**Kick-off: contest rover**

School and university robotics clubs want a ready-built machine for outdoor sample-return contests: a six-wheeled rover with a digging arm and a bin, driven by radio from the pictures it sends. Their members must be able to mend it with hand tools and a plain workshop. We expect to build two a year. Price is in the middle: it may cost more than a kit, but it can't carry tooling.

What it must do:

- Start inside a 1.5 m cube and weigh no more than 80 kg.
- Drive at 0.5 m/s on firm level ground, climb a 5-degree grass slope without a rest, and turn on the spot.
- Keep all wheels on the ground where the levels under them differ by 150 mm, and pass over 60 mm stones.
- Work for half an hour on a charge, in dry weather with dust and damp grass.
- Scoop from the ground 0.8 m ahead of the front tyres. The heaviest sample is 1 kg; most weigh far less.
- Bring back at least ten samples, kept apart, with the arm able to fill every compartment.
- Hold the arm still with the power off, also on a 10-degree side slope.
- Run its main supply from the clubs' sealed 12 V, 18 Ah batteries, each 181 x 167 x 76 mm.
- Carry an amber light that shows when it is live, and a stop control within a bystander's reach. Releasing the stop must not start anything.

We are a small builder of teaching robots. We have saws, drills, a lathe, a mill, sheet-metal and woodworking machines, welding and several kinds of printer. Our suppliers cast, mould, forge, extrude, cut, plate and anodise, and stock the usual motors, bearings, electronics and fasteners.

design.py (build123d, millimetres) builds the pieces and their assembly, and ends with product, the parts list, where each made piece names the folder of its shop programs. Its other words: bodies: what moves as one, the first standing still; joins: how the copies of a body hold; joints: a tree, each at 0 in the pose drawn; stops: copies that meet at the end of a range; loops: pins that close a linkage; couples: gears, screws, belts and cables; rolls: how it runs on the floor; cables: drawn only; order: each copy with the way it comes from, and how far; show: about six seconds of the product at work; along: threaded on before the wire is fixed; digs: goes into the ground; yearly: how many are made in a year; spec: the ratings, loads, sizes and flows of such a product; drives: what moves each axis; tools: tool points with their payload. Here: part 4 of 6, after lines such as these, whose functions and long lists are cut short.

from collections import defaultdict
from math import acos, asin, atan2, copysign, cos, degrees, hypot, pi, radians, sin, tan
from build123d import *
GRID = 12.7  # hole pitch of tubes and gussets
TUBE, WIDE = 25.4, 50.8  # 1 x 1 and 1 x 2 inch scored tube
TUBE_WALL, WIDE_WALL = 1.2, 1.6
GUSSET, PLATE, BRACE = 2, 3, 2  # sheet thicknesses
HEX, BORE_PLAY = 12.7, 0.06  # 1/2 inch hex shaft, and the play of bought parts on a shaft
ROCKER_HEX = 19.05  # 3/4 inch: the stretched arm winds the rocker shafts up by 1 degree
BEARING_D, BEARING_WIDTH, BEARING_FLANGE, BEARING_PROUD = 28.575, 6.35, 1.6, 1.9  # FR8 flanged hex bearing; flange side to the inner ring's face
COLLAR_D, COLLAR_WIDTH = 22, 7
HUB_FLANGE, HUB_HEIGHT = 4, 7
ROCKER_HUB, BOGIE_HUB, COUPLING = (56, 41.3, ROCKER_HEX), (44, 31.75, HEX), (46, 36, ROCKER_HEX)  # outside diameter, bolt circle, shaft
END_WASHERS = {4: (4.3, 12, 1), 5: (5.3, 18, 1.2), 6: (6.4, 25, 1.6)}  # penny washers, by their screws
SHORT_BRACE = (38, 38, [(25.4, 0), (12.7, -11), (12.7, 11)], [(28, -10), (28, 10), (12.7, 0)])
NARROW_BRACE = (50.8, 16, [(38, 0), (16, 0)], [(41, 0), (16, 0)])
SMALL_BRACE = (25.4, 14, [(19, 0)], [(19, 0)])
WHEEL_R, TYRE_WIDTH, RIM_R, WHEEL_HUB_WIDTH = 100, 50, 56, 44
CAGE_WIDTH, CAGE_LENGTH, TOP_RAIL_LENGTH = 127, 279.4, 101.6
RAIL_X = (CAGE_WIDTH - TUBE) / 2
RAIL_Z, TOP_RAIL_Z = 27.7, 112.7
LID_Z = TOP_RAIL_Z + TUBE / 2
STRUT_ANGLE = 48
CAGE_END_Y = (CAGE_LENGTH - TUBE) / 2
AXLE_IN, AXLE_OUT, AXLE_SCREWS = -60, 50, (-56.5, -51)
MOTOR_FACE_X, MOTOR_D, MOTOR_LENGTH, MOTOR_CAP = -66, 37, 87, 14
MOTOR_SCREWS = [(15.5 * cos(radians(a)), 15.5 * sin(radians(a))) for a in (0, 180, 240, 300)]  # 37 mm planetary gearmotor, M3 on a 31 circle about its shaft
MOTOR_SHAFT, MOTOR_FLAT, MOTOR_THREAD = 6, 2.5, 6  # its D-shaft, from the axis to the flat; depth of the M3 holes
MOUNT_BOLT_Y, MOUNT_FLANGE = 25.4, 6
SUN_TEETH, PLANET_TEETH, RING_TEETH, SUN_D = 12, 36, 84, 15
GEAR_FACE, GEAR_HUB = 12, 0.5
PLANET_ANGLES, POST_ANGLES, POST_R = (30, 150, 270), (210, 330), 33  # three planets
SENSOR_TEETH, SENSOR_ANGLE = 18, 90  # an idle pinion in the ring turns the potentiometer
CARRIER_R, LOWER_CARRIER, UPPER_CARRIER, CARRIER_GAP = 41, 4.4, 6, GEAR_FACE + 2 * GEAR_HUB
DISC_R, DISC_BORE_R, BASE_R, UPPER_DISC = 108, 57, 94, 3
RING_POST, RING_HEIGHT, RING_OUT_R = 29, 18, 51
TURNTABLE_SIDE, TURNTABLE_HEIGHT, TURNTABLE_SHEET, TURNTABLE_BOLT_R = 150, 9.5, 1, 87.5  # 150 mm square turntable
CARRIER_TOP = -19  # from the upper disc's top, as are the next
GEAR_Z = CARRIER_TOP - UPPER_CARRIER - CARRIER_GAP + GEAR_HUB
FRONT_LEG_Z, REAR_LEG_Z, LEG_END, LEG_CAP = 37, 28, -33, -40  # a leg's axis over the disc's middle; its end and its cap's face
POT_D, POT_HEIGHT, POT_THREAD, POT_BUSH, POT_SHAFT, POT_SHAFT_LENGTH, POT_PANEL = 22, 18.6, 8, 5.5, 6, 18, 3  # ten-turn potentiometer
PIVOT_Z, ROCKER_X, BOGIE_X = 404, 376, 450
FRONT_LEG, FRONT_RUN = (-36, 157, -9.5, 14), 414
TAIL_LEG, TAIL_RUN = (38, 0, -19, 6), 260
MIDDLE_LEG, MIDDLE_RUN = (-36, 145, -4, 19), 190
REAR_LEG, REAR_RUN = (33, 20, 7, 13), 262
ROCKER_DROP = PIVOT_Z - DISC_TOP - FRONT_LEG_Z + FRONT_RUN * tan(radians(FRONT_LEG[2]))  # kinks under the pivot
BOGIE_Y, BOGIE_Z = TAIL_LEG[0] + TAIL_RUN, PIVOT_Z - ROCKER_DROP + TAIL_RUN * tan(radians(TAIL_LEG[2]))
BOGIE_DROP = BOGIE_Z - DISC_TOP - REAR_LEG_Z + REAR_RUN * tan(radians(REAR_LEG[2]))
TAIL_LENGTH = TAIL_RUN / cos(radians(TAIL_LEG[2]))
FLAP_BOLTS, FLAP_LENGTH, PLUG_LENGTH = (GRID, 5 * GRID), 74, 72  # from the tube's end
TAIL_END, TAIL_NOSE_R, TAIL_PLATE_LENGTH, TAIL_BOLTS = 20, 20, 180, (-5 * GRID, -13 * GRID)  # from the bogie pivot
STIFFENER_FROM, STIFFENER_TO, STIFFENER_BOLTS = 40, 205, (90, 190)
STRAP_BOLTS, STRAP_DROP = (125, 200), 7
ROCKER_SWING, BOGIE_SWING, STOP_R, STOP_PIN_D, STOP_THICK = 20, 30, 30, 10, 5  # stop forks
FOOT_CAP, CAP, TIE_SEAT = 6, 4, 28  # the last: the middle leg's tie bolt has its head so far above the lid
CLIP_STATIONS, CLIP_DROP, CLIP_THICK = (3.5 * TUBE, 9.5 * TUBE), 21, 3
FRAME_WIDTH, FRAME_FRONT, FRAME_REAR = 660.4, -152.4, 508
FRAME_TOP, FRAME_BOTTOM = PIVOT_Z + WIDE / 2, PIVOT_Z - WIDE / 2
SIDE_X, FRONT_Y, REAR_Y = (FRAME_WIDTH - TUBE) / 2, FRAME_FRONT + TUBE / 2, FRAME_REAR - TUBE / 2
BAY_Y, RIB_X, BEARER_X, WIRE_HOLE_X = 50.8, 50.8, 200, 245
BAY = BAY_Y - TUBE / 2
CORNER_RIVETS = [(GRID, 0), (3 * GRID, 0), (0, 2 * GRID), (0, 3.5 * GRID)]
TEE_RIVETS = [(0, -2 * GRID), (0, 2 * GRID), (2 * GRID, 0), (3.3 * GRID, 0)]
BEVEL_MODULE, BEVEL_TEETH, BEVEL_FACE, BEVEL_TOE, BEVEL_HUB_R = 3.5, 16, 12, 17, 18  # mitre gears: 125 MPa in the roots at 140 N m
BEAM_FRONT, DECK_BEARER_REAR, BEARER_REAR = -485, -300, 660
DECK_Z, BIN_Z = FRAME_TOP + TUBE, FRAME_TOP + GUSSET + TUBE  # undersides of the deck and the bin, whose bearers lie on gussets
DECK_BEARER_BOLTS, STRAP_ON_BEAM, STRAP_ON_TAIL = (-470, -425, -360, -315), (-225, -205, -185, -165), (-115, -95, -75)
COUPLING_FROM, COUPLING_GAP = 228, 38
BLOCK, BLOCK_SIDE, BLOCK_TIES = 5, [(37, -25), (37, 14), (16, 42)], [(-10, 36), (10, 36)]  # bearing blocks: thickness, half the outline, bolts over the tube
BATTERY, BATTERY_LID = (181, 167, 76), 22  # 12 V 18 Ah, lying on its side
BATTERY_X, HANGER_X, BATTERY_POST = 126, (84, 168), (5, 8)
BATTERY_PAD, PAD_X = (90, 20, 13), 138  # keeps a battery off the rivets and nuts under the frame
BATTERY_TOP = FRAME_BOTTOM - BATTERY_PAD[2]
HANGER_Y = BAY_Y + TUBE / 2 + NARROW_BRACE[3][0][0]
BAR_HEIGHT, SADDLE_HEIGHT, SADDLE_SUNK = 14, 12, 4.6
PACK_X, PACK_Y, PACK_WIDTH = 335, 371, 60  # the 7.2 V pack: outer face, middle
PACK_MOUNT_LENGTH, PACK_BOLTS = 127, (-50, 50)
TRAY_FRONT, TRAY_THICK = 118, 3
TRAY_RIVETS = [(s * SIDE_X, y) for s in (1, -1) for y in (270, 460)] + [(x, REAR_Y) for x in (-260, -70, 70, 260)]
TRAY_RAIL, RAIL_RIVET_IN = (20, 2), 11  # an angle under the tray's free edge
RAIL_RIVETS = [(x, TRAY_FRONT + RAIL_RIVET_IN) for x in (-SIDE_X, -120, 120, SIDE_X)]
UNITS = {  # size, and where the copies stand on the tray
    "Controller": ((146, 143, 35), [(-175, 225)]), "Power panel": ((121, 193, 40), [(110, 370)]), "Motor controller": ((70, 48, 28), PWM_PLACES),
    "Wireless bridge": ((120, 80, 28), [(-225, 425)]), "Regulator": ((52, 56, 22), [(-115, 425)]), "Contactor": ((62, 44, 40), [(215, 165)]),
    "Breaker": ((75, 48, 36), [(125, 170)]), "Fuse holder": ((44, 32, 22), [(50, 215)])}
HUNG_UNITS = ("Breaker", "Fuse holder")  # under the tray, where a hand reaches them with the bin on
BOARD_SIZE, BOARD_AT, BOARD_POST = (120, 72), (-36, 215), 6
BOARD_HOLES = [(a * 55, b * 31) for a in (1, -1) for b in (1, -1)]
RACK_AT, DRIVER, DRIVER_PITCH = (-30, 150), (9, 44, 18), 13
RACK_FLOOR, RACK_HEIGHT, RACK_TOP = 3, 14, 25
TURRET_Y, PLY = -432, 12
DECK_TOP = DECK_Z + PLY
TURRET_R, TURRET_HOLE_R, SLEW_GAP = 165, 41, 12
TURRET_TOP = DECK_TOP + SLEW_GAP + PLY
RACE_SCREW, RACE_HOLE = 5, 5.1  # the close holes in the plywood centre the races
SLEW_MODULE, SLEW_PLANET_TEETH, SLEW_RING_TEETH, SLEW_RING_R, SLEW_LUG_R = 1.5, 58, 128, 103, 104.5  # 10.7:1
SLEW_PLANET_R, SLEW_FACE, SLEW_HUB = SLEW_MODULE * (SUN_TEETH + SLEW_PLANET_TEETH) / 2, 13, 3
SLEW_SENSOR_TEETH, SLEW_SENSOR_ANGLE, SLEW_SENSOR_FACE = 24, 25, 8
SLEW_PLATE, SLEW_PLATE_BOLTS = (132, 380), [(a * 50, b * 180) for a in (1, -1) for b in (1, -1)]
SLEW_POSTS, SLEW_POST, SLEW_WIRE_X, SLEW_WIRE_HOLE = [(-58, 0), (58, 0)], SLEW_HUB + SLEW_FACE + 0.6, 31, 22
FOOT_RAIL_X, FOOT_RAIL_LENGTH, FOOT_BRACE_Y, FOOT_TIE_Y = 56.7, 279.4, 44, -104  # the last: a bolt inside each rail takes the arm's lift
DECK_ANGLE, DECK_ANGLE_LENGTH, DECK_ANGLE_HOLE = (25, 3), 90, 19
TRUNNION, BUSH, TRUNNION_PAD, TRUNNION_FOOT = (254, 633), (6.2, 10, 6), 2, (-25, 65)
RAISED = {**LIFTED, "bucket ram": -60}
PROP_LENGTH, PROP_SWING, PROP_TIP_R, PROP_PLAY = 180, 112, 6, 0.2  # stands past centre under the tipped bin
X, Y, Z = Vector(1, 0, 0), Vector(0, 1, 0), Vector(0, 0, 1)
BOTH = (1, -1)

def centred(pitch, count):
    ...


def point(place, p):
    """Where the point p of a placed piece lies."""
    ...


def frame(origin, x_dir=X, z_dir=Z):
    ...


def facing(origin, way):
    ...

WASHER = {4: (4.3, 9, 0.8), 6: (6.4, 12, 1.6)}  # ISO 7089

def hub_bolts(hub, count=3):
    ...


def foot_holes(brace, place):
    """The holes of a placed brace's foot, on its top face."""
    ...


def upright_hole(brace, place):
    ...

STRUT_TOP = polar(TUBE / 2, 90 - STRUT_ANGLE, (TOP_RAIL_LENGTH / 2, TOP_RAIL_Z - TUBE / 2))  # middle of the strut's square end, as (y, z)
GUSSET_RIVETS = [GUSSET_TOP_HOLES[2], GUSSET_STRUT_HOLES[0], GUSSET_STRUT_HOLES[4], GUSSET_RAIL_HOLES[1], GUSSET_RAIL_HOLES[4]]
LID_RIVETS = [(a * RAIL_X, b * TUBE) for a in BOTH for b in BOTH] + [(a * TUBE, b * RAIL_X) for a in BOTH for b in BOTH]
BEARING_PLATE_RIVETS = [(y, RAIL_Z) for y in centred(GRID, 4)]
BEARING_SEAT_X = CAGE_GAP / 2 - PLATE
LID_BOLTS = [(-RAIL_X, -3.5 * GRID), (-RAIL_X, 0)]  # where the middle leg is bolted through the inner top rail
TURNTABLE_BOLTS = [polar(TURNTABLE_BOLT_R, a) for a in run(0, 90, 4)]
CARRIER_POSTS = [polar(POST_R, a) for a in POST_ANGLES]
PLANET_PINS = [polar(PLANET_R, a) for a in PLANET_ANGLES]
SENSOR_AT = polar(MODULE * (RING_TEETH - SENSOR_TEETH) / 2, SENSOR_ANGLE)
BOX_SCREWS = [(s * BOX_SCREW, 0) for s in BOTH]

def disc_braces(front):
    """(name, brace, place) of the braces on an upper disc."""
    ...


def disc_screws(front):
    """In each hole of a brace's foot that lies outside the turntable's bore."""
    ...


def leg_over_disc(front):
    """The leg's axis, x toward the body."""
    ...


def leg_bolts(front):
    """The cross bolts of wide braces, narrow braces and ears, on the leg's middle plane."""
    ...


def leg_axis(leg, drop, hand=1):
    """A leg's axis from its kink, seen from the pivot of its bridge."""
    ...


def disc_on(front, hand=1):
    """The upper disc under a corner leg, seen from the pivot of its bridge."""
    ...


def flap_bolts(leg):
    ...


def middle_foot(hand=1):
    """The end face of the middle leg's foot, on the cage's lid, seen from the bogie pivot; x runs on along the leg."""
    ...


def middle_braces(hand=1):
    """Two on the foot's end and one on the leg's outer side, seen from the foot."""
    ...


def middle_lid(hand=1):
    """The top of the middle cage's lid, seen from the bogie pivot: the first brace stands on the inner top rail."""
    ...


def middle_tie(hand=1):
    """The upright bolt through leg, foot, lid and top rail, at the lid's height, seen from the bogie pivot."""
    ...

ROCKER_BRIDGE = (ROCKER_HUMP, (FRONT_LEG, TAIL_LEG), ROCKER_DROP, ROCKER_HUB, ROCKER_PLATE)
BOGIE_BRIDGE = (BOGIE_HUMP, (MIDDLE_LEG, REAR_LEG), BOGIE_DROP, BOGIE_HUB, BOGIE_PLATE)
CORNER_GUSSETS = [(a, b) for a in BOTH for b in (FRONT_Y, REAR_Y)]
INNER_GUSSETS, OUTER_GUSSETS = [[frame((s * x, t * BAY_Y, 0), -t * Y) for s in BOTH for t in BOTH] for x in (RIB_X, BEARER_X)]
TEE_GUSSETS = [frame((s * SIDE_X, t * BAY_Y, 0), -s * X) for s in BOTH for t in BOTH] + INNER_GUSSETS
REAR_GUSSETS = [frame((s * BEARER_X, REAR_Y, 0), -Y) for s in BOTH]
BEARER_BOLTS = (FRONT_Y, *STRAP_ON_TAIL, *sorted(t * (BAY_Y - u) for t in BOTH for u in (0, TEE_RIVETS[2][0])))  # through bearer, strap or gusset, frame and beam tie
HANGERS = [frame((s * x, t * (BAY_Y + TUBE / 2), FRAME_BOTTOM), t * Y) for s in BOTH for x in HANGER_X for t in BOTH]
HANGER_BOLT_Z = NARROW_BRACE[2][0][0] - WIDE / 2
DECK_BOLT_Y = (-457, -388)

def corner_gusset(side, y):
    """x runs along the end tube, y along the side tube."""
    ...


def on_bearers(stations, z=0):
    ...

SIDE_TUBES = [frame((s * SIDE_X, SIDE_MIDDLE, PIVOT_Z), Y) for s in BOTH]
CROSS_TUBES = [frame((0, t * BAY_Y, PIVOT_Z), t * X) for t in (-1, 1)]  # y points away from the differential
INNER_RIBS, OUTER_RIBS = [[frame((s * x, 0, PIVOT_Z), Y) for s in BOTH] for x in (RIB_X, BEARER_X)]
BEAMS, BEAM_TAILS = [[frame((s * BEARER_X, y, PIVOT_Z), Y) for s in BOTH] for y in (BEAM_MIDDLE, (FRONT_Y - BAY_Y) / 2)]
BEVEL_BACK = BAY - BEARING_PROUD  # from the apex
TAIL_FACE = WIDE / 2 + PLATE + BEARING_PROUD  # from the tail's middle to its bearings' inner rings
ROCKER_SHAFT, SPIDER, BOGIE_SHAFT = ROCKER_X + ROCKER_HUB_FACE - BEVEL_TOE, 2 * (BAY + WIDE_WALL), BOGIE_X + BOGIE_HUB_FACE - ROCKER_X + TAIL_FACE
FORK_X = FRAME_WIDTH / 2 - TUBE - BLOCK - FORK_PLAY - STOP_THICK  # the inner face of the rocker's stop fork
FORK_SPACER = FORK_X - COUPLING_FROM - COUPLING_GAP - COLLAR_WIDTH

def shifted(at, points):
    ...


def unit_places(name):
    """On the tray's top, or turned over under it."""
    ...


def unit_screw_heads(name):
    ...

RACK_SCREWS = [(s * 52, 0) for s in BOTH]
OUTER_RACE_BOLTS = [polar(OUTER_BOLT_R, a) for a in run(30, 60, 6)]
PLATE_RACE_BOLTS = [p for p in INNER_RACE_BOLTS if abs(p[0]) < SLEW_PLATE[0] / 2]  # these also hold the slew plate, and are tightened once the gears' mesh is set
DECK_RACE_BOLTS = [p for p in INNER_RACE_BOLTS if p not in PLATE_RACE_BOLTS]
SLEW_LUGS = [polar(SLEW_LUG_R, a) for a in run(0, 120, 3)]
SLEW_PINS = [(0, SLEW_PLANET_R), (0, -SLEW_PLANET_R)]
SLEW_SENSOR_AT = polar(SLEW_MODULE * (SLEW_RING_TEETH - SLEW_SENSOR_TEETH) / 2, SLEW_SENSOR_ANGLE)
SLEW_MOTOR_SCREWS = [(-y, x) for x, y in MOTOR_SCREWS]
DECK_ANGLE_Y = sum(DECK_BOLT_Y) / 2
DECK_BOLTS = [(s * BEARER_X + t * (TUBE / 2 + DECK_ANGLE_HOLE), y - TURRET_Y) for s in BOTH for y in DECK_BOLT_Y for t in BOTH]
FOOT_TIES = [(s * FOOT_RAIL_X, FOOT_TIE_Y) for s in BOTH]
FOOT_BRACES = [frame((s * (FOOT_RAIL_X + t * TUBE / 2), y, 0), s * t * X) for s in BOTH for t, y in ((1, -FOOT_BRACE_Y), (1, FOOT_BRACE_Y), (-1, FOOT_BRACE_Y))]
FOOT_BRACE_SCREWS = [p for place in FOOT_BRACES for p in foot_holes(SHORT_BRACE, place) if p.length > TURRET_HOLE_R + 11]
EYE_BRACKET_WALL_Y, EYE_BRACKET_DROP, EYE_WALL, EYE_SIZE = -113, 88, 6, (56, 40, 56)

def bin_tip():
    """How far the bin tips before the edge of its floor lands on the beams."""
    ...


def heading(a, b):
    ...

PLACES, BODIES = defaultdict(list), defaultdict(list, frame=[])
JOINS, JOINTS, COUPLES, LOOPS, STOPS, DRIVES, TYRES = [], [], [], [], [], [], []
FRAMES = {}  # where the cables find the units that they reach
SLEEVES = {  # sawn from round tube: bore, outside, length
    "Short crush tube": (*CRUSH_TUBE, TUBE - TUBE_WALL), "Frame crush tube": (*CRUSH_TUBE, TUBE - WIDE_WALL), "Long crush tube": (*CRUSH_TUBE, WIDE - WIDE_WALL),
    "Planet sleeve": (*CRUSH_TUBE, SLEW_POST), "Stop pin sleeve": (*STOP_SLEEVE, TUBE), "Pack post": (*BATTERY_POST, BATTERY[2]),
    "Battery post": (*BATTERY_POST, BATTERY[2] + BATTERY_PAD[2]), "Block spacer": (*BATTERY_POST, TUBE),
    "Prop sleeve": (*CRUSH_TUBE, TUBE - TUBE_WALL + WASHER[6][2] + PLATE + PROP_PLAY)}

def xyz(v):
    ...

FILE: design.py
class Bench:
    """A sub-assembly: the body that it belongs to, its place in the rover, and its steps. Places and ways are given in its own coordinates."""

    def __init__(self, name, body, place=Location()):
        self.name, self.body, self.place, self.steps = name, body, place, []

    def aside(self, name, place=Location(), body=None):
        return Bench(f"{self.name}, {name}", body or self.body, self.place * place)

    def at(self, p):
        return point(self.place, p)

    def way(self, v):
        return self.at(v) - self.place.position

    def step(self, names, way, travel, **more):
        self.steps.append({"put": names, "from": xyz(self.way(way).normalized()), "travel": travel, **more} if self.steps else {"put": names})
        return names

    def copy(self, piece, place, body=None):
        PLACES[piece].append(self.place * place)
        BODIES[body or self.body].append(f"{piece}-{len(PLACES[piece])}")
        return BODIES[body or self.body][-1]

    def put(self, piece, place=Location(), way=Z, travel=40, body=None, **more):
        return self.step([self.copy(piece, place, body)], way, travel, **more)[0]

    def put_all(self, piece, places, way=Z, travel=40, body=None):
        return self.step([self.copy(piece, place, body) for place in places], way, travel)

    def unit(self, parts, way, travel=40, **more):
        """The parts of a bought unit, as (piece, place, body)."""
        return self.step([self.copy(*part) for part in parts], way, travel, **more)

    def fit(self, other, way=Z, travel=60, **more):
        self.steps.append({"group": other.name, "steps": other.steps})
        self.step(["@" + other.name], way, travel, **more)

    def drive(self, piece, points, way, body=None):
        """Screws with their heads at the points, on the side that way shows."""
        return self.put_all(piece, [facing(p, way) for p in points], way, float(piece.rpartition("x")[2]) + 3, body)

    def rivets(self, grip, points, way):
        return self.drive(f"Rivet 4x{grip:g}", points, way)

    def nuts(self, d, points, way, body=None):
        return self.put_all(f"Nut M{d}", [facing(p, way) for p in points], way, 14, body)

    def washers(self, d, points, way, body=None):
        """Returns where their faces lie."""
        self.put_all(f"Washer M{d}", [facing(p, way) for p in points], way, 14, body)
        return [Vector(p) + way * WASHER[d][2] for p in points]

    def sleeves(self, piece, points, way):
        """Their outer ends lie at the points."""
        self.put_all(piece, [facing(p, -way) for p in points], way, SLEEVES[piece][2] + 3)

    def bolts(self, d, length, points, way, grip, cap=False, body=None):
        """Button heads, or cap heads where they are long. Each stands two pitches or more out of its lock nut."""
        heads = self.drive(f"{'Cap screw' if cap or length > 12 * d else 'Screw'} M{d}x{length}", points, way, body)
        self.nuts(d, [Vector(p) - way * grip for p in points], -way, body)
        return heads

    def studs(self, d, length, points, way, grip):
        """Threaded rods with a lock nut at each end."""
        self.drive(f"Threaded rod M{d}x{length}", [Vector(p) + way * (length - grip) / 2 for p in points], way)
        self.nuts(d, [Vector(p) - way * grip for p in points], -way)
        self.nuts(d, points, way)

    def bearing(self, at, way, seat, turns, name="Bearing"):
        """A flanged bearing, pressed into its seat from the side that way shows."""
        outer, _ = self.unit([(f"{name} outer ring", frame(at, Y, way), None), (f"{name} inner ring", frame(at, Y, way), turns)], way, 12)
        JOINS.append([outer, seat, "press"])

    def collar_screws(self, collars, body, length=4, shaft=HEX):
        self.drive(f"Set screw M4x{length}", [point(place, (0, -shaft / 2 - length, COLLAR_WIDTH / 2)) for place in collars], -Z, body)

    def penny_screws(self, d, length, points, way, body=None):
        self.put_all(f"Penny washer M{d}", [facing(p, way) for p in points], way, 10, body)
        self.drive(f"Screw M{d}x{length}", [Vector(p) + way * END_WASHERS[d][2] for p in points], way, body)

    def end_screw(self, at, way, body, d=5):
        self.penny_screws(d, 2 * d, [at], way, body)

    def joint(self, name, on, at, axis, kind="hinge", moves=None, **more):
        JOINTS.append({"name": name, "type": kind, "on": on, "moves": moves or name, "at": xyz(self.at(at)), "axis": xyz(self.way(axis)), **more})


def join(kind, first, *others):
    JOINS.extend([first, other, kind] for other in others)


def couple(follows, drive, ratio, follower, driver, **more):
    COUPLES.append({"follows": follows, "drive": drive, "ratio": ratio, "between": [follower, driver], **more})


def cage_side(cage, t, wheel):
    side, out = cage.aside("outer side" if t > 0 else "inner side"), t * X
    side.put("Cage rail", frame((t * RAIL_X, 0, RAIL_Z), Y))
    side.put_all("Cage gusset", [frame((t * (CAGE_WIDTH + GUSSET) / 2, 0, 0), e * Y, e * X) for e in BOTH], out, 10)
    side.put("Cage top rail", frame((t * RAIL_X, 0, TOP_RAIL_Z), Y), -out)
    c, s = cos(radians(STRUT_ANGLE)), sin(radians(STRUT_ANGLE))
    side.put_all("Cage strut", [frame((t * RAIL_X, e * STRUT_TOP[0], STRUT_TOP[1]), (0, e * c, -s), (0, e * s, c)) for e in BOTH], -out)
    side.rivets(GUSSET + TUBE_WALL, [(t * (CAGE_WIDTH / 2 + GUSSET), e * y, z) for e in BOTH for y, z in GUSSET_RIVETS], out)
    plate = side.put("Bearing plate", frame((t * BEARING_SEAT_X, 0, 0), t * Y, out), -out, 10)
    side.rivets(PLATE + TUBE_WALL, [(t * BEARING_SEAT_X, y, z) for y, z in BEARING_PLATE_RIVETS], -out)
    side.bearing((t * BEARING_SEAT_X, 0, 0), -out, plate, wheel)
    return side


def cage_end(cage, e):
    end, under = cage.aside("rear end" if e > 0 else "front end", Rot(0, 0, 0 if e > 0 else 180) * Pos(0, CAGE_END_Y, RAIL_Z)), -TUBE / 2 - GUSSET
    end.put("Cage cross tube")
    end.put("Bumper", Pos(0, TUBE / 2, TUBE / 2), Y, 10)
    end.put_all("Tapping screw 4.2x13", [facing((s * TUBE, TUBE / 2 - TUBE_WALL, 0), -Y) for s in BOTH], -Y, 40)
    end.sleeves("Short crush tube", [(s * TUBE, 0, -TUBE / 2) for s in BOTH], -Z)
    end.put("Cage end strap", Pos(0, 0, under), -Z, 10)
    end.bolts(4, 35, [(s * TUBE, 0, TUBE / 2) for s in BOTH], Z, TUBE + GUSSET)
    return end


def turntable(cage, front, upper, leg):
    """With the upper disc and its braces; the long screws hang from it, ready for the cage."""
    table, disc = cage.aside("turntable"), cage.aside("upper disc", upper, leg)
    disc.put("Front disc" if front else "Rear disc")
    for piece, _, place in disc_braces(front):
        disc.put(piece, place)
    disc.drive("Sunk screw M4x12", [(p.X, p.Y, -UPPER_DISC) for p in disc_screws(front)], -Z)
    disc.nuts(4, disc_screws(front), Z)
    seat, grip = upper.position.Z - UPPER_DISC - TURNTABLE_HEIGHT, UPPER_DISC + TURNTABLE_SHEET
    table.unit([("Turntable lower plate", Pos(0, 0, seat), None), ("Turntable upper plate", upper * Pos(0, 0, -UPPER_DISC) * Rot(180, 0, 0), leg)], Z)
    table.drive("Screw M4x45", [(*p, seat + TURNTABLE_SHEET) for p in TURNTABLE_BOLTS], Z)
    table.fit(disc)
    table.bolts(4, 12, [point(upper, (*p, -grip)) for p in TURNTABLE_BOLTS], -Z, grip, body=leg)
    return table


def wheel_unit(name, body, at, hand, steered=False):
    """A cage with its wheel and motor; a steered one carries the ring gear."""
    cage, wheel, top = Bench(f"{name} cage", body, Pos(at.X, at.Y, WHEEL_R) * Rot(0, 0, 0 if hand > 0 else 180)), f"{name} wheel", LID_Z + GUSSET
    cage.fit(cage_side(cage, 1, wheel))
    for e in BOTH:
        cage.fit(cage_end(cage, e), -Z)
    cage.fit(cage_side(cage, -1, wheel), -X)
    cage.rivets(GUSSET + TUBE_WALL, [(t * RAIL_X, e * CAGE_END_Y, RAIL_Z - TUBE / 2 - GUSSET) for t in BOTH for e in BOTH], -Z)
    cage.put_all("Cage cross tube", [frame((0, e * RAIL_X, TOP_RAIL_Z), e * X) for e in BOTH])
    if steered:
        cage.put("Steering base", Pos(0, 0, LID_Z))
        cage.rivets(GUSSET + TUBE_WALL, [(*p, top) for p in LID_RIVETS], Z)
        FRAMES[f"{name} ring"] = cage.put("Steering ring", Pos(0, 0, top))
        cage.put("Lower disc", Pos(0, 0, top + RING_POST))
    else:
        cage.sleeves("Short crush tube", [(x, hand * y, LID_Z) for x, y in LID_BOLTS], Z)
        cage.put("Cage lid", Pos(0, 0, LID_Z + GUSSET / 2) * Rot(0 if hand > 0 else 180, 0, 0))
        cage.rivets(GUSSET + TUBE_WALL, [(*p, top) for p in LID_RIVETS if p[0] > -RAIL_X], Z)
    on_axle = frame((0, 0, 0), Y, X)
    tyre, _ = cage.unit([("Tyre", on_axle, wheel), ("Wheel hub", on_axle, wheel)], -Z, 130)
    cage.put_all("Axle spacer", [frame((t * WHEEL_HUB_WIDTH / 2, 0, 0), Y, t * X) for t in BOTH], -Z, 110, wheel)
    cage.put("Axle", on_axle, X, 125, wheel)
    collars = [frame((t * (BEARING_SEAT_X + BEARING_WIDTH + 0.1), 0, 0), t * Y, t * X) for t in BOTH]
    for t, place in zip(BOTH, collars):
        cage.put("Hex collar", place, t * X, 25, wheel)
    cage.collar_screws(collars, wheel)
    drive = cage.aside("motor", frame((MOTOR_FACE_X, 0, 0), Y, X))
    drive.put("Wheel motor mount")
    motor, _, _, shaft = drive.unit([("Wheel motor", Location(), None), ("Wheel encoder", Location(), None), ("Wheel brake", Location(), None), ("Wheel motor shaft", Location(), wheel)], -Z)
    drive.drive("Screw M3x8", [(*p, 4) for p in MOTOR_SCREWS], Z)
    cage.sleeves("Short crush tube", [(-RAIL_X, e * MOUNT_BOLT_Y, RAIL_Z - TUBE / 2) for e in BOTH], -Z)
    cage.fit(drive, -X, 40)
    cage.bolts(4, 40, [(-RAIL_X, e * MOUNT_BOLT_Y, RAIL_Z - TUBE / 2 - MOUNT_FLANGE) for e in BOTH], -Z, MOUNT_FLANGE + TUBE)
    cage.drive("Set screw M4x4", [(x, 0, -MOTOR_FLAT - 4) for x in AXLE_SCREWS], -Z, wheel)
    cage.joint(wheel, body, (0, 0, 0), hand * X)
    DRIVES.append({"joint": wheel, "by": [motor, shaft], "rated": 3, "peak": 7.2, "speed": 378, "brake": True})  # all six pull 180 N for long and 432 N at stall, and run at 0.66 m/s; their brakes hold 180 N
    TYRES.append([wheel, tyre])
    FRAMES[wheel] = cage.place
    return cage


def planet_turn(angle, teeth, ring_turn, ring_teeth):
    """How a planet stands at that angle round the sun, when the ring is turned so far from its mark."""
    return angle + 180 + (angle * SUN_TEETH + 180 + ring_turn * ring_teeth) / teeth


def sensor_turn(angle, teeth, ring_turn, ring_teeth):
    """How a pinion stands at that angle in the ring."""
    return angle + ((ring_turn - angle) * ring_teeth + 180) / teeth


def steering_gear(leg, name, disc):
    """The carrier with motor, sun, planets and potentiometer, which hangs under a corner leg."""
    gear, steer = leg.aside(f"{name} steering gear", disc), f"{name} steering"
    ring_turn = -heading((0, 0), tuple(gear.way(X))[:2]) - 180 / RING_TEETH
    sun_turn, top, under = Rot(0, 0, -ring_turn * RING_TEETH / SUN_TEETH), Pos(0, 0, CARRIER_TOP), CARRIER_TOP - UPPER_CARRIER
    gear.put("Upper carrier", top)
    motor, shaft = gear.unit([("Boxed motor", top, None), ("Boxed motor shaft", top * sun_turn, f"{name} sun")], Z)
    gear.drive("Screw M3x8", [(*p, under + 2) for p in BOX_SCREWS], -Z)
    turns = [Rot(0, 0, planet_turn(a, PLANET_TEETH, ring_turn, RING_TEETH)) for a in PLANET_ANGLES]
    sensor = Rot(0, 0, sensor_turn(SENSOR_ANGLE, SENSOR_TEETH, ring_turn, RING_TEETH))
    gear.unit([("Potentiometer", top * Pos(*SENSOR_AT), None), ("Potentiometer shaft", top * Pos(*SENSOR_AT) * sensor, f"{name} sensor")], Z, 20)
    gear.put("Potentiometer nut", facing((*SENSOR_AT, CARRIER_TOP - POT_PANEL), -Z), -Z, 20)
    gear.put_all("Dowel 4x20", [Pos(*p, under - CARRIER_GAP - 3) for p in PLANET_PINS], -Z, 10)
    sun = gear.put("Sun gear", Pos(0, 0, GEAR_Z) * sun_turn, -Z, 15, f"{name} sun")
    planets = [gear.put("Planet gear", Pos(*PLANET_PINS[k], GEAR_Z) * turns[k], -Z, 20, f"{name} planet {k + 1}") for k in range(3)]
    pinion = gear.put("Sensor pinion", Pos(*SENSOR_AT, GEAR_Z) * sensor, -Z, 20, f"{name} sensor")
    gear.put("Lower carrier", Pos(0, 0, under - CARRIER_GAP - LOWER_CARRIER), -Z, 20)
    gear.joint(steer, leg.body, (0, 0, -UPPER_DISC - TURNTABLE_HEIGHT / 2), Z, range=[-60, 60])
    gear.joint(f"{name} sun", leg.body, (0, 0, GEAR_Z + GEAR_FACE / 2), Z)
    for k, planet in enumerate(planets):
        gear.joint(f"{name} planet {k + 1}", leg.body, (*PLANET_PINS[k], GEAR_Z + GEAR_FACE / 2), Z)
        couple(f"{name} planet {k + 1}", steer, RING_TEETH / PLANET_TEETH, planet, FRAMES[f"{name} ring"])
    gear.joint(f"{name} sensor", leg.body, (*SENSOR_AT, GEAR_Z + GEAR_FACE / 2), Z)
    couple(f"{name} sensor", steer, RING_TEETH / SENSOR_TEETH, pinion, FRAMES[f"{name} ring"])
    couple(f"{name} sun", f"{name} planet 2", -PLANET_TEETH / SUN_TEETH, sun, planets[1])
    DRIVES.append({"joint": steer, "by": [motor, shaft], "rated": 4, "peak": 10.5, "speed": 85})
    FRAMES[steer] = gear.place
    return gear


def bridge(name, body, place, hand, kind, shape, tubes):
    """A rocker's or bogie's knuckle with its two legs, plates and hubs."""
    bench, side, (_, legs, drop, hub, (thick, _, _)) = Bench(name, body, place), "Right" if hand > 0 else "Left", shape
    bench.put(f"{side} {kind} core")
    axes = [leg_axis(leg, drop, hand) for leg in legs]
    for piece, axis in zip(tubes, axes):
        bench.put(piece, axis, point(axis, X) - axis.position, PLUG_LENGTH + 10)
    for where, out in (("outer", hand * X), ("inner", -hand * X)):
        bench.put(f"{side} {kind} {where} plate", Location(), out, 30)
        bench.put(f"{kind.capitalize()} hub", frame(out * (WIDE / 2 + thick), out.X * Y, out), out, 20)
    face = WIDE / 2 + thick + HUB_FLANGE
    bench.bolts(4, 75, [(-hand * face, *p) for p in hub_bolts(hub)], -hand * X, 2 * face)  # nuts outboard, where the tips have room
    for leg, axis in zip(legs, axes):
        out = (point(axis, Y) - axis.position) * (hand if leg[1] > 90 else -hand)
        bench.bolts(4, 70 if kind == "rocker" else 65, [point(axis, (x, 0, 0)) + out * (WIDE / 2 + thick) for x, _ in flap_bolts(leg)], out, WIDE + 2 * thick)
    FRAMES[name], FRAMES[name + " legs"] = place, [place * axis for axis in axes]
    return bench


def clip_leg(bench, axis, leg, stations, inboard):
    for s in stations:
        place = axis * Pos(leg[3] + s, inboard * WIDE / 2, 0) * Rot(0, 0, 0 if inboard > 0 else 180)
        out = point(place, Y) - place.position
        bench.put("Cable clip", place, out, 25)
        bench.rivets(CLIP_THICK + WIDE_WALL, [place.position + out * CLIP_THICK], out)

def corner(bench, name, front, hand):
    """Ends a leg in its support and steering gear, and bolts it between the braces of the upper disc, over the steered cage."""
    disc = disc_on(front, hand)
    cage = wheel_unit(name, f"{name} steering", bench.at(disc.position), hand, True)
    end = bench.aside("end", disc)
    end.steps = bench.steps
    along = point(leg_over_disc(front), X) - leg_over_disc(front).position
    end.put("Front leg support" if front else "Rear leg support", Location(), -along, 90)
    bolts = leg_bolts(front)
    end.bolts(4, 70, [bolts[2] + Y * (WIDE / 2 + 4)], Y, WIDE + 8)
    end.sleeves("Long crush tube", [bolts[0] - Y * WIDE / 2], -Y)
    end.fit(turntable(cage, front, cage.place.inverse() * end.place, bench.body), -Z, 90)
    end.bolts(4, 65, [p + Y * (WIDE / 2 + BRACE) for p in bolts[:2]], Y, WIDE + 2 * BRACE)
    end.drive("Tapping screw 4.2x13", [(LEG_CAP - BRACE, y, z) for z, y in SHORT_BRACE[2][1:]], -X)
    end.fit(steering_gear(bench, name, disc), -Z, 90)
    end.drive("Wood screw 3.5x40", [(*p, CARRIER_TOP - UPPER_CARRIER - CARRIER_GAP - LOWER_CARRIER) for p in CARRIER_POSTS], -Z)
    end.fit(cage, -Z)
    for p in TURNTABLE_BOLTS:
        end.put("Nut M4", end.place.inverse() * cage.place * facing((*p, LID_Z), -Z), -Z, 14, cage.body, path=[xyz(-Z * 14), xyz(cage.way((*p, 0)))])


def bogie(side, hand):
    name = f"{side} bogie"
    bench = bridge(name, name, Pos(hand * BOGIE_X, BOGIE_Y, BOGIE_Z), hand, "bogie", BOGIE_BRIDGE, (f"{side.capitalize()} middle leg", "Rear leg"))
    corner(bench, f"{side} rear", False, hand)
    clip_leg(bench, leg_axis(REAR_LEG, BOGIE_DROP, hand), REAR_LEG, CLIP_STATIONS[:1], hand)
    foot, axis = bench.aside("foot", middle_foot(hand)), leg_axis(MIDDLE_LEG, BOGIE_DROP, hand)
    foot.steps, braces = bench.steps, middle_braces(hand)
    bench.put(f"{side.capitalize()} middle foot", middle_foot(hand), point(axis, X) - axis.position, 50)
    for place in braces:
        foot.put("Small brace", place, point(place, X) - place.position, 15)
    foot.drive("Tapping screw 4.2x13", [upright_hole(SMALL_BRACE, place) for place in braces[:2]], X)
    foot.bolts(4, 60, [upright_hole(SMALL_BRACE, braces[2])], hand * Y, WIDE + BRACE)
    bench.fit(wheel_unit(f"{side} middle", name, bench.at(middle_lid(hand)), hand), -Z)
    feet = [foot_holes(SMALL_BRACE, place)[0] for place in braces]
    foot.bolts(4, 40, feet[:1], Z, BRACE + GUSSET + TUBE)
    foot.rivets(BRACE + GUSSET, feet[1:], Z)
    bench.bolts(4, 65, [middle_tie(hand) + Z * TIE_SEAT], Z, TIE_SEAT + GUSSET + TUBE)
    return bench


def rocker(side, hand):
    name, turns, out = f"{side} rocker", f"{side} bogie", hand * X
    bench = bridge(name, name, Pos(hand * ROCKER_X, 0, PIVOT_Z), hand, "rocker", ROCKER_BRIDGE, ("Front leg", "Tail tube"))
    corner(bench, f"{side} front", True, hand)
    clip_leg(bench, leg_axis(FRONT_LEG, ROCKER_DROP, hand), FRONT_LEG, CLIP_STATIONS, -hand)
    tail = bench.aside("tail", leg_axis(TAIL_LEG, ROCKER_DROP, hand))
    tail.steps, inboard, pivot = bench.steps, hand * Y, Vector(TAIL_LENGTH, 0, 0)
    tail.put("Tail cap", Pos(pivot), X, 35)
    tail.sleeves("Long crush tube", [pivot + X * s + Y * WIDE / 2 for s in TAIL_BOLTS], Y)
    tail.sleeves("Frame crush tube", [X * x + inboard * GRID + Z * TUBE / 2 for x in STIFFENER_BOLTS], Z)
    tail.sleeves("Frame crush tube", [X * x - inboard * GRID - Z * TUBE / 2 for x in STRAP_BOLTS], -Z)
    plates = [tail.put("Tail plate", frame(pivot + way * (WIDE + PLATE) / 2, X, Y), way, 15) for way in (inboard, -inboard)]
    tail.bolts(4, 65, [pivot + X * s - inboard * (WIDE / 2 + PLATE) for s in TAIL_BOLTS], -inboard, WIDE + 2 * PLATE)
    stop_pin = tail.bolts(6, 70, [pivot - X * STOP_R - inboard * (WIDE / 2 + PLATE)], -inboard, WIDE + 2 * PLATE, cap=True)[0]
    bar = tail.aside("stiffener", Pos(inboard * GRID + Z * TUBE))
    join("glue", bar.put("Stiffener"), bar.put("Small cap", frame(X * STIFFENER_TO, Y, X), X, 15))
    bar.sleeves("Short crush tube", [(x, 0, -TUBE / 2) for x in STIFFENER_BOLTS], -Z)
    tail.fit(bar)
    tail.bolts(4, 60, [X * x + inboard * GRID + Z * 1.5 * TUBE for x in STIFFENER_BOLTS], Z, 2 * TUBE)
    tail.put_all("Strap spacer", [Pos(X * x - inboard * GRID - Z * (TUBE / 2 + STRAP_DROP)) for x in STRAP_BOLTS], -Z, 10)
    tail.put("Tail strap", Pos(-inboard * GRID - Z * (TUBE / 2 + STRAP_DROP + BRACE)), -Z, 10)
    tail.bolts(4, 45, [X * x - inboard * GRID + Z * TUBE / 2 for x in STRAP_BOLTS], Z, TUBE + STRAP_DROP + BRACE)
    pin = bench.aside("pivot", Pos(0, BOGIE_Y, BOGIE_Z - PIVOT_Z))
    pin.steps = bench.steps
    for plate, way in zip(plates, (-out, out)):
        pin.bearing(way * (WIDE / 2 + PLATE), way, plate, turns)
    pin.put("Bogie shaft", frame(-out * TAIL_FACE, Y, out), out, 80, turns)
    pin.end_screw(-out * TAIL_FACE, -out, turns)
    fork = pin.put("Bogie stop fork", frame(out * TAIL_FACE + X * (STOP_THICK * (hand - 1) / 2), Y, X), out, 90, turns)
    pin.put("Bogie spacer", frame(out * (TAIL_FACE + STOP_THICK), Y, out), out, 90, turns)
    pin.fit(bogie(side, hand), out, 100)
    pin.end_screw(out * (BOGIE_SHAFT - TAIL_FACE), out, turns)
    pin.joint(turns, name, (0, 0, 0), X, range=[-BOGIE_SWING, BOGIE_SWING], holds_by="load")
    STOPS.extend({"joint": turns, "at": s * BOGIE_SWING, "between": [fork, stop_pin]} for s in BOTH)
    return bench


def rocker_shaft(rover, side, hand):
    """Slides a rocker's shaft in between the cross tubes, and threads ribs, coupling, stop and side tube on it. Returns its gear."""
    name, out, centre = f"{side} rocker", hand * X, Z * PIVOT_Z
    on_shaft, k = frame(centre, hand * Y, out), hand < 0
    shaft, rib = rover.aside(f"{side} shaft", body=name), rover.aside(f"{side} inner rib")
    shaft.put("Rocker shaft", on_shaft * Pos(0, 0, BEVEL_TOE))
    rib.bearing(centre + out * BAY, -out, rib.put("Inner rib", INNER_RIBS[k]), name, "Main bearing")
    shaft.fit(rib, -out)
    gear = shaft.put("Bevel gear", on_shaft, -out, 30)
    shaft.end_screw(centre + out * BEVEL_TOE, -out, name, 6)  # keeps the whole side from sliding out
    rover.fit(shaft, out, 330)
    rover.put("Outer rib", OUTER_RIBS[k], out, 240)
    coupling, flanges = rover.aside(f"{side} coupling", on_shaft * Pos(0, 0, COUPLING_FROM), name), [Pos(0, 0, z) for z in (-COLLAR_WIDTH, COUPLING_GAP)]
    coupling.put("Coupling flange", flanges[0])
    coupling.put_all("Coupling spacer", [Pos(*p) for p in hub_bolts(COUPLING)])
    coupling.put("Coupling flange", flanges[1])
    coupling.bolts(4, 60, [(*p, -COLLAR_WIDTH) for p in hub_bolts(COUPLING)], -Z, COUPLING_GAP + 2 * COLLAR_WIDTH)
    rover.fit(coupling, out, 210)
    rover.collar_screws([coupling.place * place for place in flanges], name, 10, ROCKER_HEX)
    rover.put("Fork spacer", on_shaft * Pos(0, 0, FORK_X - FORK_SPACER), out, 150, name)
    fork = rover.put("Rocker stop fork", on_shaft * Pos(0, 0, FORK_X + STOP_THICK * k) * Rot(0, 180 * k, 0), out, 130, name)
    member, face, grip = rover.aside(f"{side} side tube"), centre + out * FRAME_WIDTH / 2, TUBE + 2 * BLOCK
    member.put("Side tube", SIDE_TUBES[k])
    member.sleeves("Stop pin sleeve", [face + Y * t * STOP_R for t in BOTH], out)
    member.put("Bearing block", frame(face - out * TUBE, -hand * Y, -out), -out, 10)
    member.sleeves("Block spacer", [face + Vector(0, *p) for p in BLOCK_TIES], out)
    seat, heads = member.put("Bearing block", frame(face, hand * Y, out), out, 10), face + out * BLOCK
    member.bolts(4, 45, [heads + Vector(0, *p) for p in BLOCK_TIES], out, grip)
    member.bolts(6, 45, [heads - Y * STOP_R], out, grip)
    stop_pin = member.put("Stop bush", facing(heads + Y * STOP_R - out * grip, -out), -out, 10)
    member.bolts(6, 55, [heads + Y * STOP_R], out, grip + BUSH[2])
    member.bearing(heads, out, seat, name, "Main bearing")
    rover.fit(member, out, 140)
    rover.put("Rocker spacer", on_shaft * Pos(0, 0, FRAME_WIDTH / 2 + BLOCK + BEARING_PROUD), out, 90, name)
    if hand > 0:
        STOPS.extend({"joint": name, "at": s * ROCKER_SWING, "between": [fork, stop_pin]} for s in BOTH)
    return gear


def bearers(rover):
    """Under the deck and the bin, bolted through the frame with the beams' straps; with the prop that holds the bin up."""
    over = FRAME_TOP + GUSSET
    rover.put_all("Tee gusset", [Pos(0, 0, over - GUSSET / 2) * place for place in OUTER_GUSSETS])
    rests = rover.put_all("Tee gusset", [Pos(0, 0, over - GUSSET / 2) * place for place in REAR_GUSSETS])
    rover.put_all("Beam strap", [frame((s * BEARER_X, 0, FRAME_TOP), Y) for s in BOTH])
    beside = [point(place, (*p, over)) for place in OUTER_GUSSETS + REAR_GUSSETS for p in TEE_RIVETS[:2]]
    rover.rivets(GUSSET + WIDE_WALL, beside, Z)
    rover.sleeves("Long crush tube", on_bearers((*DECK_BEARER_BOLTS, *STRAP_ON_BEAM, *BEARER_BOLTS, REAR_Y), FRAME_BOTTOM), -Z)
    rover.put_all("Beam tie", [frame((s * BEARER_X, 0, FRAME_BOTTOM - GUSSET), Y) for s in BOTH], -Z)
    rover.bolts(4, 65, on_bearers(STRAP_ON_BEAM, over), Z, WIDE + 2 * GUSSET)
    rover.put_all("Bearer", [frame((s * BEARER_X, 0, over + TUBE / 2), Y) for s in BOTH])
    rover.bolts(4, 65, on_bearers(BEARER_BOLTS, over + TUBE_WALL), Z, TUBE_WALL + WIDE + 2 * GUSSET)
    rover.drive("Cap screw M4x65", on_bearers([REAR_Y], over + TUBE_WALL), Z)
    rover.put_all("Deck bearer", [frame((s * BEARER_X, 0, FRAME_TOP + TUBE / 2), Y) for s in BOTH])
    rover.drive("Cap screw M4x60", on_bearers(DECK_BEARER_BOLTS, FRAME_TOP + TUBE_WALL), Z)
    rover.nuts(4, rover.washers(4, on_bearers((*DECK_BEARER_BOLTS, REAR_Y), FRAME_BOTTOM), -Z), -Z)
    rover.sleeves("Short crush tube", [(s * BEARER_X - TUBE / 2, y, DECK_Z - DECK_ANGLE_HOLE) for s in BOTH for y in DECK_BOLT_Y], -X)
    pivot = rover.washers(6, [(BEARER_X + TUBE / 2, REAR_Y, over + TUBE / 2)], X)[0]
    sleeve_end = pivot + X * (PLATE + PROP_PLAY)  # the bolt is tight on the sleeve, and the prop turns on that
    rover.sleeves("Prop sleeve", [sleeve_end], X)
    prop = rover.put("Bin prop", frame(pivot + X * PROP_PLAY / 2, Y, X), X, 10, "bin prop")
    rover.bolts(4, 40, rover.washers(4, [sleeve_end], X), X, WASHER[4][2] + SLEEVES["Prop sleeve"][2] + TUBE_WALL)
    rover.joint("bin prop", "frame", pivot, X, range=[0, PROP_SWING], after={"slew": 180, "bin": bin_tip()}, holds_by="hand")
    STOPS.extend({"joint": "bin prop", "at": at, "between": [prop, rests[0]]} for at in (0, PROP_SWING))


def body_frame():
    """The frame, built outward from its differential."""
    rover, centre = Bench("rover", "frame"), Z * PIVOT_Z
    rover.put("Cross tube", CROSS_TUBES[1])
    spider, half_tooth, idlers = rover.aside("spider", Pos(centre)), Vector(cos(pi / BEVEL_TEETH), 0, sin(pi / BEVEL_TEETH)), {}
    spider.put("Spider", facing(-Y * SPIDER / 2, Y))
    for end, way in (("front", -Y), ("rear", Y)):
        idlers[end] = spider.put("Bevel idler", frame((0, 0, 0), half_tooth, way), way, 30, f"{end} idler")
        spider.put("Thrust washer", facing(way * BAY, -way), way, 10)
        rover.joint(f"{end} idler", "frame", centre + way * BEVEL_BACK, Y)
    rover.fit(spider, -Y)
    rover.end_screw(centre + Y * SPIDER / 2, Y, "frame")
    rover.put("Cross tube", CROSS_TUBES[0], -Y)
    rover.end_screw(centre - Y * SPIDER / 2, -Y, "frame")
    right, left = rocker_shaft(rover, "right", 1), rocker_shaft(rover, "left", -1)
    for way, level, tees in ((Z, FRAME_TOP, TEE_GUSSETS), (-Z, FRAME_BOTTOM, INNER_GUSSETS)):
        rover.put_all("Tee gusset", [Pos(Z * level + way * GUSSET / 2) * place for place in tees], way)
        rover.rivets(GUSSET + WIDE_WALL, [point(place, (*p, level)) + way * GUSSET for place in tees for p in TEE_RIVETS], way)
    rover.joint("right rocker", "frame", centre + X * SIDE_X, X, range=[-ROCKER_SWING, ROCKER_SWING], holds_by="load")
    rover.joint("left rocker", "frame", centre - X * SIDE_X, X, range=[-ROCKER_SWING, ROCKER_SWING])
    for end, ratio in (("front", 1), ("rear", -1)):
        couple(f"{end} idler", "right rocker", ratio, idlers[end], right)
    couple("left rocker", "front idler", -1, left, idlers["front"])
    rover.put("Gear guard", Pos(centre), Z, 30)
    rover.drive("Tapping screw 4.2x13", [(0, t * BAY_Y, FRAME_TOP + 3) for t in BOTH], Z)
    for t in BOTH:
        rover.sleeves("Frame crush tube", [(s * x, t * (BAY + TUBE), PIVOT_Z + HANGER_BOLT_Z) for s in BOTH for x in HANGER_X], t * Y)
    for place in HANGERS:
        way = point(place, X) - place.position
        rover.put("Narrow brace", place, way, 20)
    for t in BOTH:
        rover.bolts(4, 35, [upright_hole(NARROW_BRACE, place) for place in HANGERS if place.position.Y * t > 0], t * Y, BRACE + TUBE)
    rover.put("Front tube", Pos(0, FRONT_Y, PIVOT_Z), -Y)
    rover.put("Rear tube", Pos(0, REAR_Y, PIVOT_Z), Y)
    rover.put_all("Beam", BEAMS, -Y)
    rover.put_all("Beam tail", BEAM_TAILS, Z, 60)
    for way, level, corners in ((Z, FRAME_TOP, CORNER_GUSSETS), (-Z, FRAME_BOTTOM, [c for c in CORNER_GUSSETS if c[1] < 0])):
        rover.put_all("Corner gusset", [Pos(Z * level + way * GUSSET / 2) * corner_gusset(*c) for c in corners], way)
        rover.rivets(GUSSET + WIDE_WALL, [point(corner_gusset(*c), (*p, 0)) + Z * level + way * GUSSET for c in corners for p in CORNER_RIVETS], way)
    bearers(rover)
    for beam, s in zip(("Beam-1", "Beam-2"), BOTH):
        join("glue", beam, rover.put("Beam cap", frame((s * BEARER_X, BEAM_FRONT, PIVOT_Z), X, -Y), -Y, 15))
    return rover


def electrics(rover):
    tray = rover.aside("tray", Pos(0, 0, FRAME_BOTTOM))
    tray.put("Tray")
    for name in UNITS:
        side = -Z if name in HUNG_UNITS else Z
        tray.put_all(name, unit_places(name), side)
        tray.drive("Screw M4x10", unit_screw_heads(name), -side)
    tray.put("Tray rail", frame((0, TRAY_FRONT, -TRAY_THICK), Y, -Z), -Z)
    under_rail = TRAY_THICK + TRAY_RAIL[1]
    tray.rivets(under_rail, [(*p, -under_rail) for p in RAIL_RIVETS[1:3]], -Z)
    posts = shifted(BOARD_AT, BOARD_HOLES)
    tray.put_all("Board post", [Pos(*p) for p in posts])
    tray.put("Expansion board", Pos(*BOARD_AT, BOARD_POST))
    tray.bolts(3, 16, [(*p, BOARD_POST + 1.6) for p in posts], Z, BOARD_POST + 1.6 + TRAY_THICK)
    tray.put("Driver rack", Pos(*RACK_AT))
    tray.put_all("Small motor driver", [Pos(RACK_AT[0] + x, RACK_AT[1], RACK_FLOOR) for x in centred(DRIVER_PITCH, 7)])
    tray.put("Driver bar", Pos(*RACK_AT))
    tray.bolts(4, 35, [(*p, RACK_TOP) for p in shifted(RACK_AT, RACK_SCREWS)], Z, RACK_TOP + TRAY_THICK)
    rover.fit(tray, -Z)
    rover.rivets(TRAY_THICK + WIDE_WALL, [(*p, FRAME_BOTTOM - TRAY_THICK) for p in TRAY_RIVETS], -Z)
    rover.rivets(under_rail + WIDE_WALL, [(*p, FRAME_BOTTOM - under_rail) for p in RAIL_RIVETS[::3]], -Z)
    for tube_copy, t in zip(("Cross tube-1", "Cross tube-2"), BOTH):
        join("glue", tube_copy, *rover.put_all("Battery pad", [Pos(s * PAD_X, t * BAY_Y, BATTERY_TOP) for s in BOTH], -Z))
    under = BATTERY_TOP - BATTERY[2]
    rover.put_all("Battery", [Pos(s * BATTERY_X, 0, BATTERY_TOP) for s in BOTH], -Z)
    rover.sleeves("Battery post", [(s * x, t * HANGER_Y, under) for s in BOTH for x in HANGER_X for t in BOTH], -Z)
    rover.put_all("Battery bar", [frame((s * x, 0, under), s * (BATTERY_X - x) * Y) for s in BOTH for x in HANGER_X], -Z)
    rover.studs(4, 120, [(s * x, t * HANGER_Y, under - BAR_HEIGHT) for s in BOTH for x in HANGER_X for t in BOTH], -Z, BAR_HEIGHT + FRAME_BOTTOM - under + BRACE)
    mount = FRAME_BOTTOM - TUBE
    top = mount - SADDLE_HEIGHT
    rover.sleeves("Long crush tube", [(SIDE_X, PACK_Y + y, FRAME_BOTTOM) for y in PACK_BOLTS], -Z)
    rover.put("Pack mount", frame((SIDE_X, PACK_Y, mount + TUBE / 2), Y), -Z)
    rover.sleeves("Short crush tube", [(SIDE_X, PACK_Y + y, mount) for y in PACK_BOLTS], -Z)
    rover.put("Pack saddle", frame((SIDE_X, PACK_Y, top), Y, -Z), -Z)
    rover.bolts(4, 90, [(SIDE_X, PACK_Y + y, top + SADDLE_SUNK) for y in PACK_BOLTS], -Z, FRAME_TOP - top - SADDLE_SUNK)
    rover.put("Servo pack", Pos(PACK_X - PACK_WIDTH / 2, PACK_Y, top), -Z)
    rover.sleeves("Pack post", [(SIDE_X, PACK_Y + t * HANGER_Y, top - BATTERY[2]) for t in BOTH], -Z)
    rover.put("Pack bar", frame((SIDE_X, PACK_Y, top - BATTERY[2]), -Y), -Z)
    rover.studs(4, 120, [(SIDE_X, PACK_Y + t * HANGER_Y, top - BATTERY[2] - BAR_HEIGHT) for t in BOTH], -Z, BAR_HEIGHT + BATTERY[2] + SADDLE_HEIGHT)
    FRAMES["pack"] = Pos(PACK_X - PACK_WIDTH / 2, PACK_Y, top)


def turret(rover):
    """Deck, slew bearing and gears, disc and foot rails."""
    deck, top = rover.aside("turret", Pos(0, TURRET_Y, DECK_Z)), TURRET_TOP - DECK_Z
    deck.put("Deck")
    deck.unit([("Inner race", Pos(0, 0, PLY), None), ("Outer race", Pos(0, 0, PLY), "turret")], Z)
    deck.penny_screws(RACE_SCREW, 20, [(*p, 0) for p in DECK_RACE_BOLTS], -Z)
    gear, face = deck.aside("slew gear"), Pos(0, 0, -PLATE)
    gear.put("Slew plate")
    gear.put_all("Plate grommet", [Pos(s * SLEW_WIRE_X, 0) for s in BOTH], Z, 10)
    motor, _, shaft = gear.unit([("Slew motor", face * Rot(0, 0, 90), None), ("Slew brake", face, None), ("Slew motor shaft", face, "slew sun")], -Z)
    gear.drive("Screw M3x8", [(*p, 0) for p in SLEW_MOTOR_SCREWS], Z)
    pot, sensor = face * Pos(*SLEW_SENSOR_AT), Rot(0, 0, sensor_turn(SLEW_SENSOR_ANGLE, SLEW_SENSOR_TEETH, 0, SLEW_RING_TEETH))
    _, pot_shaft = gear.unit([("Potentiometer", pot * Rot(180, 0, 0), None), ("Potentiometer shaft", pot * sensor * Rot(180, 0, 0), "slew sensor")], -Z, 25)
    gear.put("Potentiometer nut", Pos(*SLEW_SENSOR_AT), Z, 20)
    pinion = gear.put("Slew sensor pinion", Pos(*SLEW_SENSOR_AT, SLEW_HUB + GEAR_HUB) * sensor, Z, 20, "slew sensor")
    join("glue", pinion, pot_shaft)
    gear.sleeves("Planet sleeve", [(*p, SLEW_POST) for p in SLEW_PINS], Z)
    sun = gear.put("Slew sun", Pos(0, 0, SLEW_HUB), Z, 20, "slew sun")
    planets = [gear.put("Slew planet", Pos(*SLEW_PINS[k], SLEW_HUB) * Rot(0, 0, planet_turn(angle, SLEW_PLANET_TEETH, 0, SLEW_RING_TEETH)), Z, 20, f"slew planet {k + 1}") for k, angle in enumerate((90, 270))]
    gear.put("Slew carrier")
    gear.drive("Tapping screw 3.5x13", [(*p, -PLATE) for p in SLEW_POSTS], -Z)
    gear.bolts(4, 30, [(*p, SLEW_POST + 4) for p in SLEW_PINS], Z, SLEW_POST + 4 + PLATE)
    deck.fit(gear, -Z)
    deck.drive("Screw M5x25", [(*p, -PLATE) for p in PLATE_RACE_BOLTS], -Z)
    eye = deck.aside("camera", Pos(0, 0, -PLATE))
    eye.put("Camera hanger")
    lens = Vector(0, EYE_BRACKET_WALL_Y - EYE_WALL, 4 - EYE_BRACKET_DROP + EYE_SIZE[2] / 2)
    eye.put("Network camera", frame(lens, X, -Y), -Y)
    eye.drive("Screw M6x16", eye.washers(6, [lens + Y * EYE_WALL], Y), Y)
    deck.fit(eye, -Z)
    for end, length, under in ((-1, 30, PLATE + 4), (1, 25, PLATE)):
        deck.penny_screws(4, length, [(*p, PLY) for p in SLEW_PLATE_BOLTS if p[1] * end > 0], Z)
        deck.nuts(4, [(*p, -under) for p in SLEW_PLATE_BOLTS if p[1] * end > 0], -Z)
    disc = deck.aside("disc", Pos(0, 0, top), "turret")
    join("glue", disc.put("Turret disc"), disc.put("Turret liner", way=-Z))
    ring = disc.put("Slew ring", Pos(0, 0, -PLY), -Z)
    disc.drive("Tapping screw 4.2x25", disc.washers(4, [(*SLEW_LUGS[0], 0)], Z), Z)
    disc.drive("Wood screw 4x25", [(*p, 0) for p in SLEW_LUGS[1:]], Z)
    disc.put_all("Short brace", FOOT_BRACES)
    disc.drive("Tapping screw 3.5x13", FOOT_BRACE_SCREWS, Z)
    for s, tie in zip(BOTH, FOOT_TIES):
        rail, level = disc.aside(f"rail {s}", Pos(s * FOOT_RAIL_X, 0, 0)), SHORT_BRACE[2][0][0]
        tube_copy = rail.put("Foot rail", frame((0, 0, WIDE / 2), Y))
        rail.sleeves("Frame crush tube", [(-TUBE / 2, t * FOOT_BRACE_Y, level) for t in BOTH], -X)
        disc.fit(rail)
        disc.drive("Screw M4x25", disc.washers(4, [(*tie, -PLY)], -Z), -Z)
        disc.put("Nut M4", Pos(*tie, WIDE_WALL), Z, 13, path=[xyz(Z * 13), xyz(-Y * 50)])
        inside, outside = [s * (FOOT_RAIL_X + x) for x in (-TUBE / 2, TUBE / 2 + BRACE)]
        disc.bolts(4, 40, [(outside, FOOT_BRACE_Y, level)], s * X, TUBE + 2 * BRACE)
        disc.drive("Screw M4x35", [(outside, -FOOT_BRACE_Y, level)], s * X)
        disc.nuts(4, disc.washers(4, [(inside, -FOOT_BRACE_Y, level)], -s * X), -s * X)
        for t in BOTH:
            join("glue", tube_copy, disc.put("Rail cap" if t > 0 else "Pointed cap", frame((s * FOOT_RAIL_X, t * FOOT_RAIL_LENGTH / 2, WIDE / 2), X, t * Y), t * Y, 15))
    deck.fit(disc)
    deck.penny_screws(RACE_SCREW, 20, [(*p, top) for p in OUTER_RACE_BOLTS], Z, "turret")
    deck.joint("slew", "frame", (0, 0, PLY + SLEW_GAP / 2), Z, moves="turret", range=[-180, 180], after=RAISED)
    deck.joint("slew sun", "frame", (0, 0, SLEW_HUB + SLEW_FACE / 2), Z)
    for k, planet in enumerate(planets):
        deck.joint(f"slew planet {k + 1}", "frame", (*SLEW_PINS[k], SLEW_HUB + SLEW_FACE / 2), Z)
        couple(f"slew planet {k + 1}", "slew", SLEW_RING_TEETH / SLEW_PLANET_TEETH, planet, ring)
    couple("slew sun", "slew planet 2", -SLEW_PLANET_TEETH / SUN_TEETH, sun, planets[1])
    deck.joint("slew sensor", "frame", (*SLEW_SENSOR_AT, SLEW_HUB + SLEW_SENSOR_FACE / 2), Z)
    couple("slew sensor", "slew", SLEW_RING_TEETH / SLEW_SENSOR_TEETH, pinion, ring)
    # A smaller motor of the wheels' type, run at 7.2 V: 38 rpm and 3.6 N m at stall. It holds the stretched arm on a slope of 12 degrees, 17 N m;
    # without current its spring brake holds 32 N m
    DRIVES.append({"joint": "slew", "by": [motor, shaft], "rated": 22, "peak": 34, "speed": 21, "brake": True})
    for t in BOTH:
        rover.put_all("Deck angle", [frame((s * BEARER_X + t * TUBE / 2, DECK_ANGLE_Y, DECK_Z), t * X, -Z) for s in BOTH], t * X, 15)
    rover.bolts(4, 40, [(s * BEARER_X + TUBE / 2 + DECK_ANGLE[1], y, DECK_Z - DECK_ANGLE_HOLE) for s in BOTH for y in DECK_BOLT_Y], X, TUBE + 2 * DECK_ANGLE[1])
    rover.fit(deck, Z, 110)
    rover.penny_screws(4, 25, [(x, y + TURRET_Y, DECK_TOP) for x, y in DECK_BOLTS], Z)
    rover.nuts(4, [(x, y + TURRET_Y, DECK_Z - DECK_ANGLE[1]) for x, y in DECK_BOLTS], -Z)
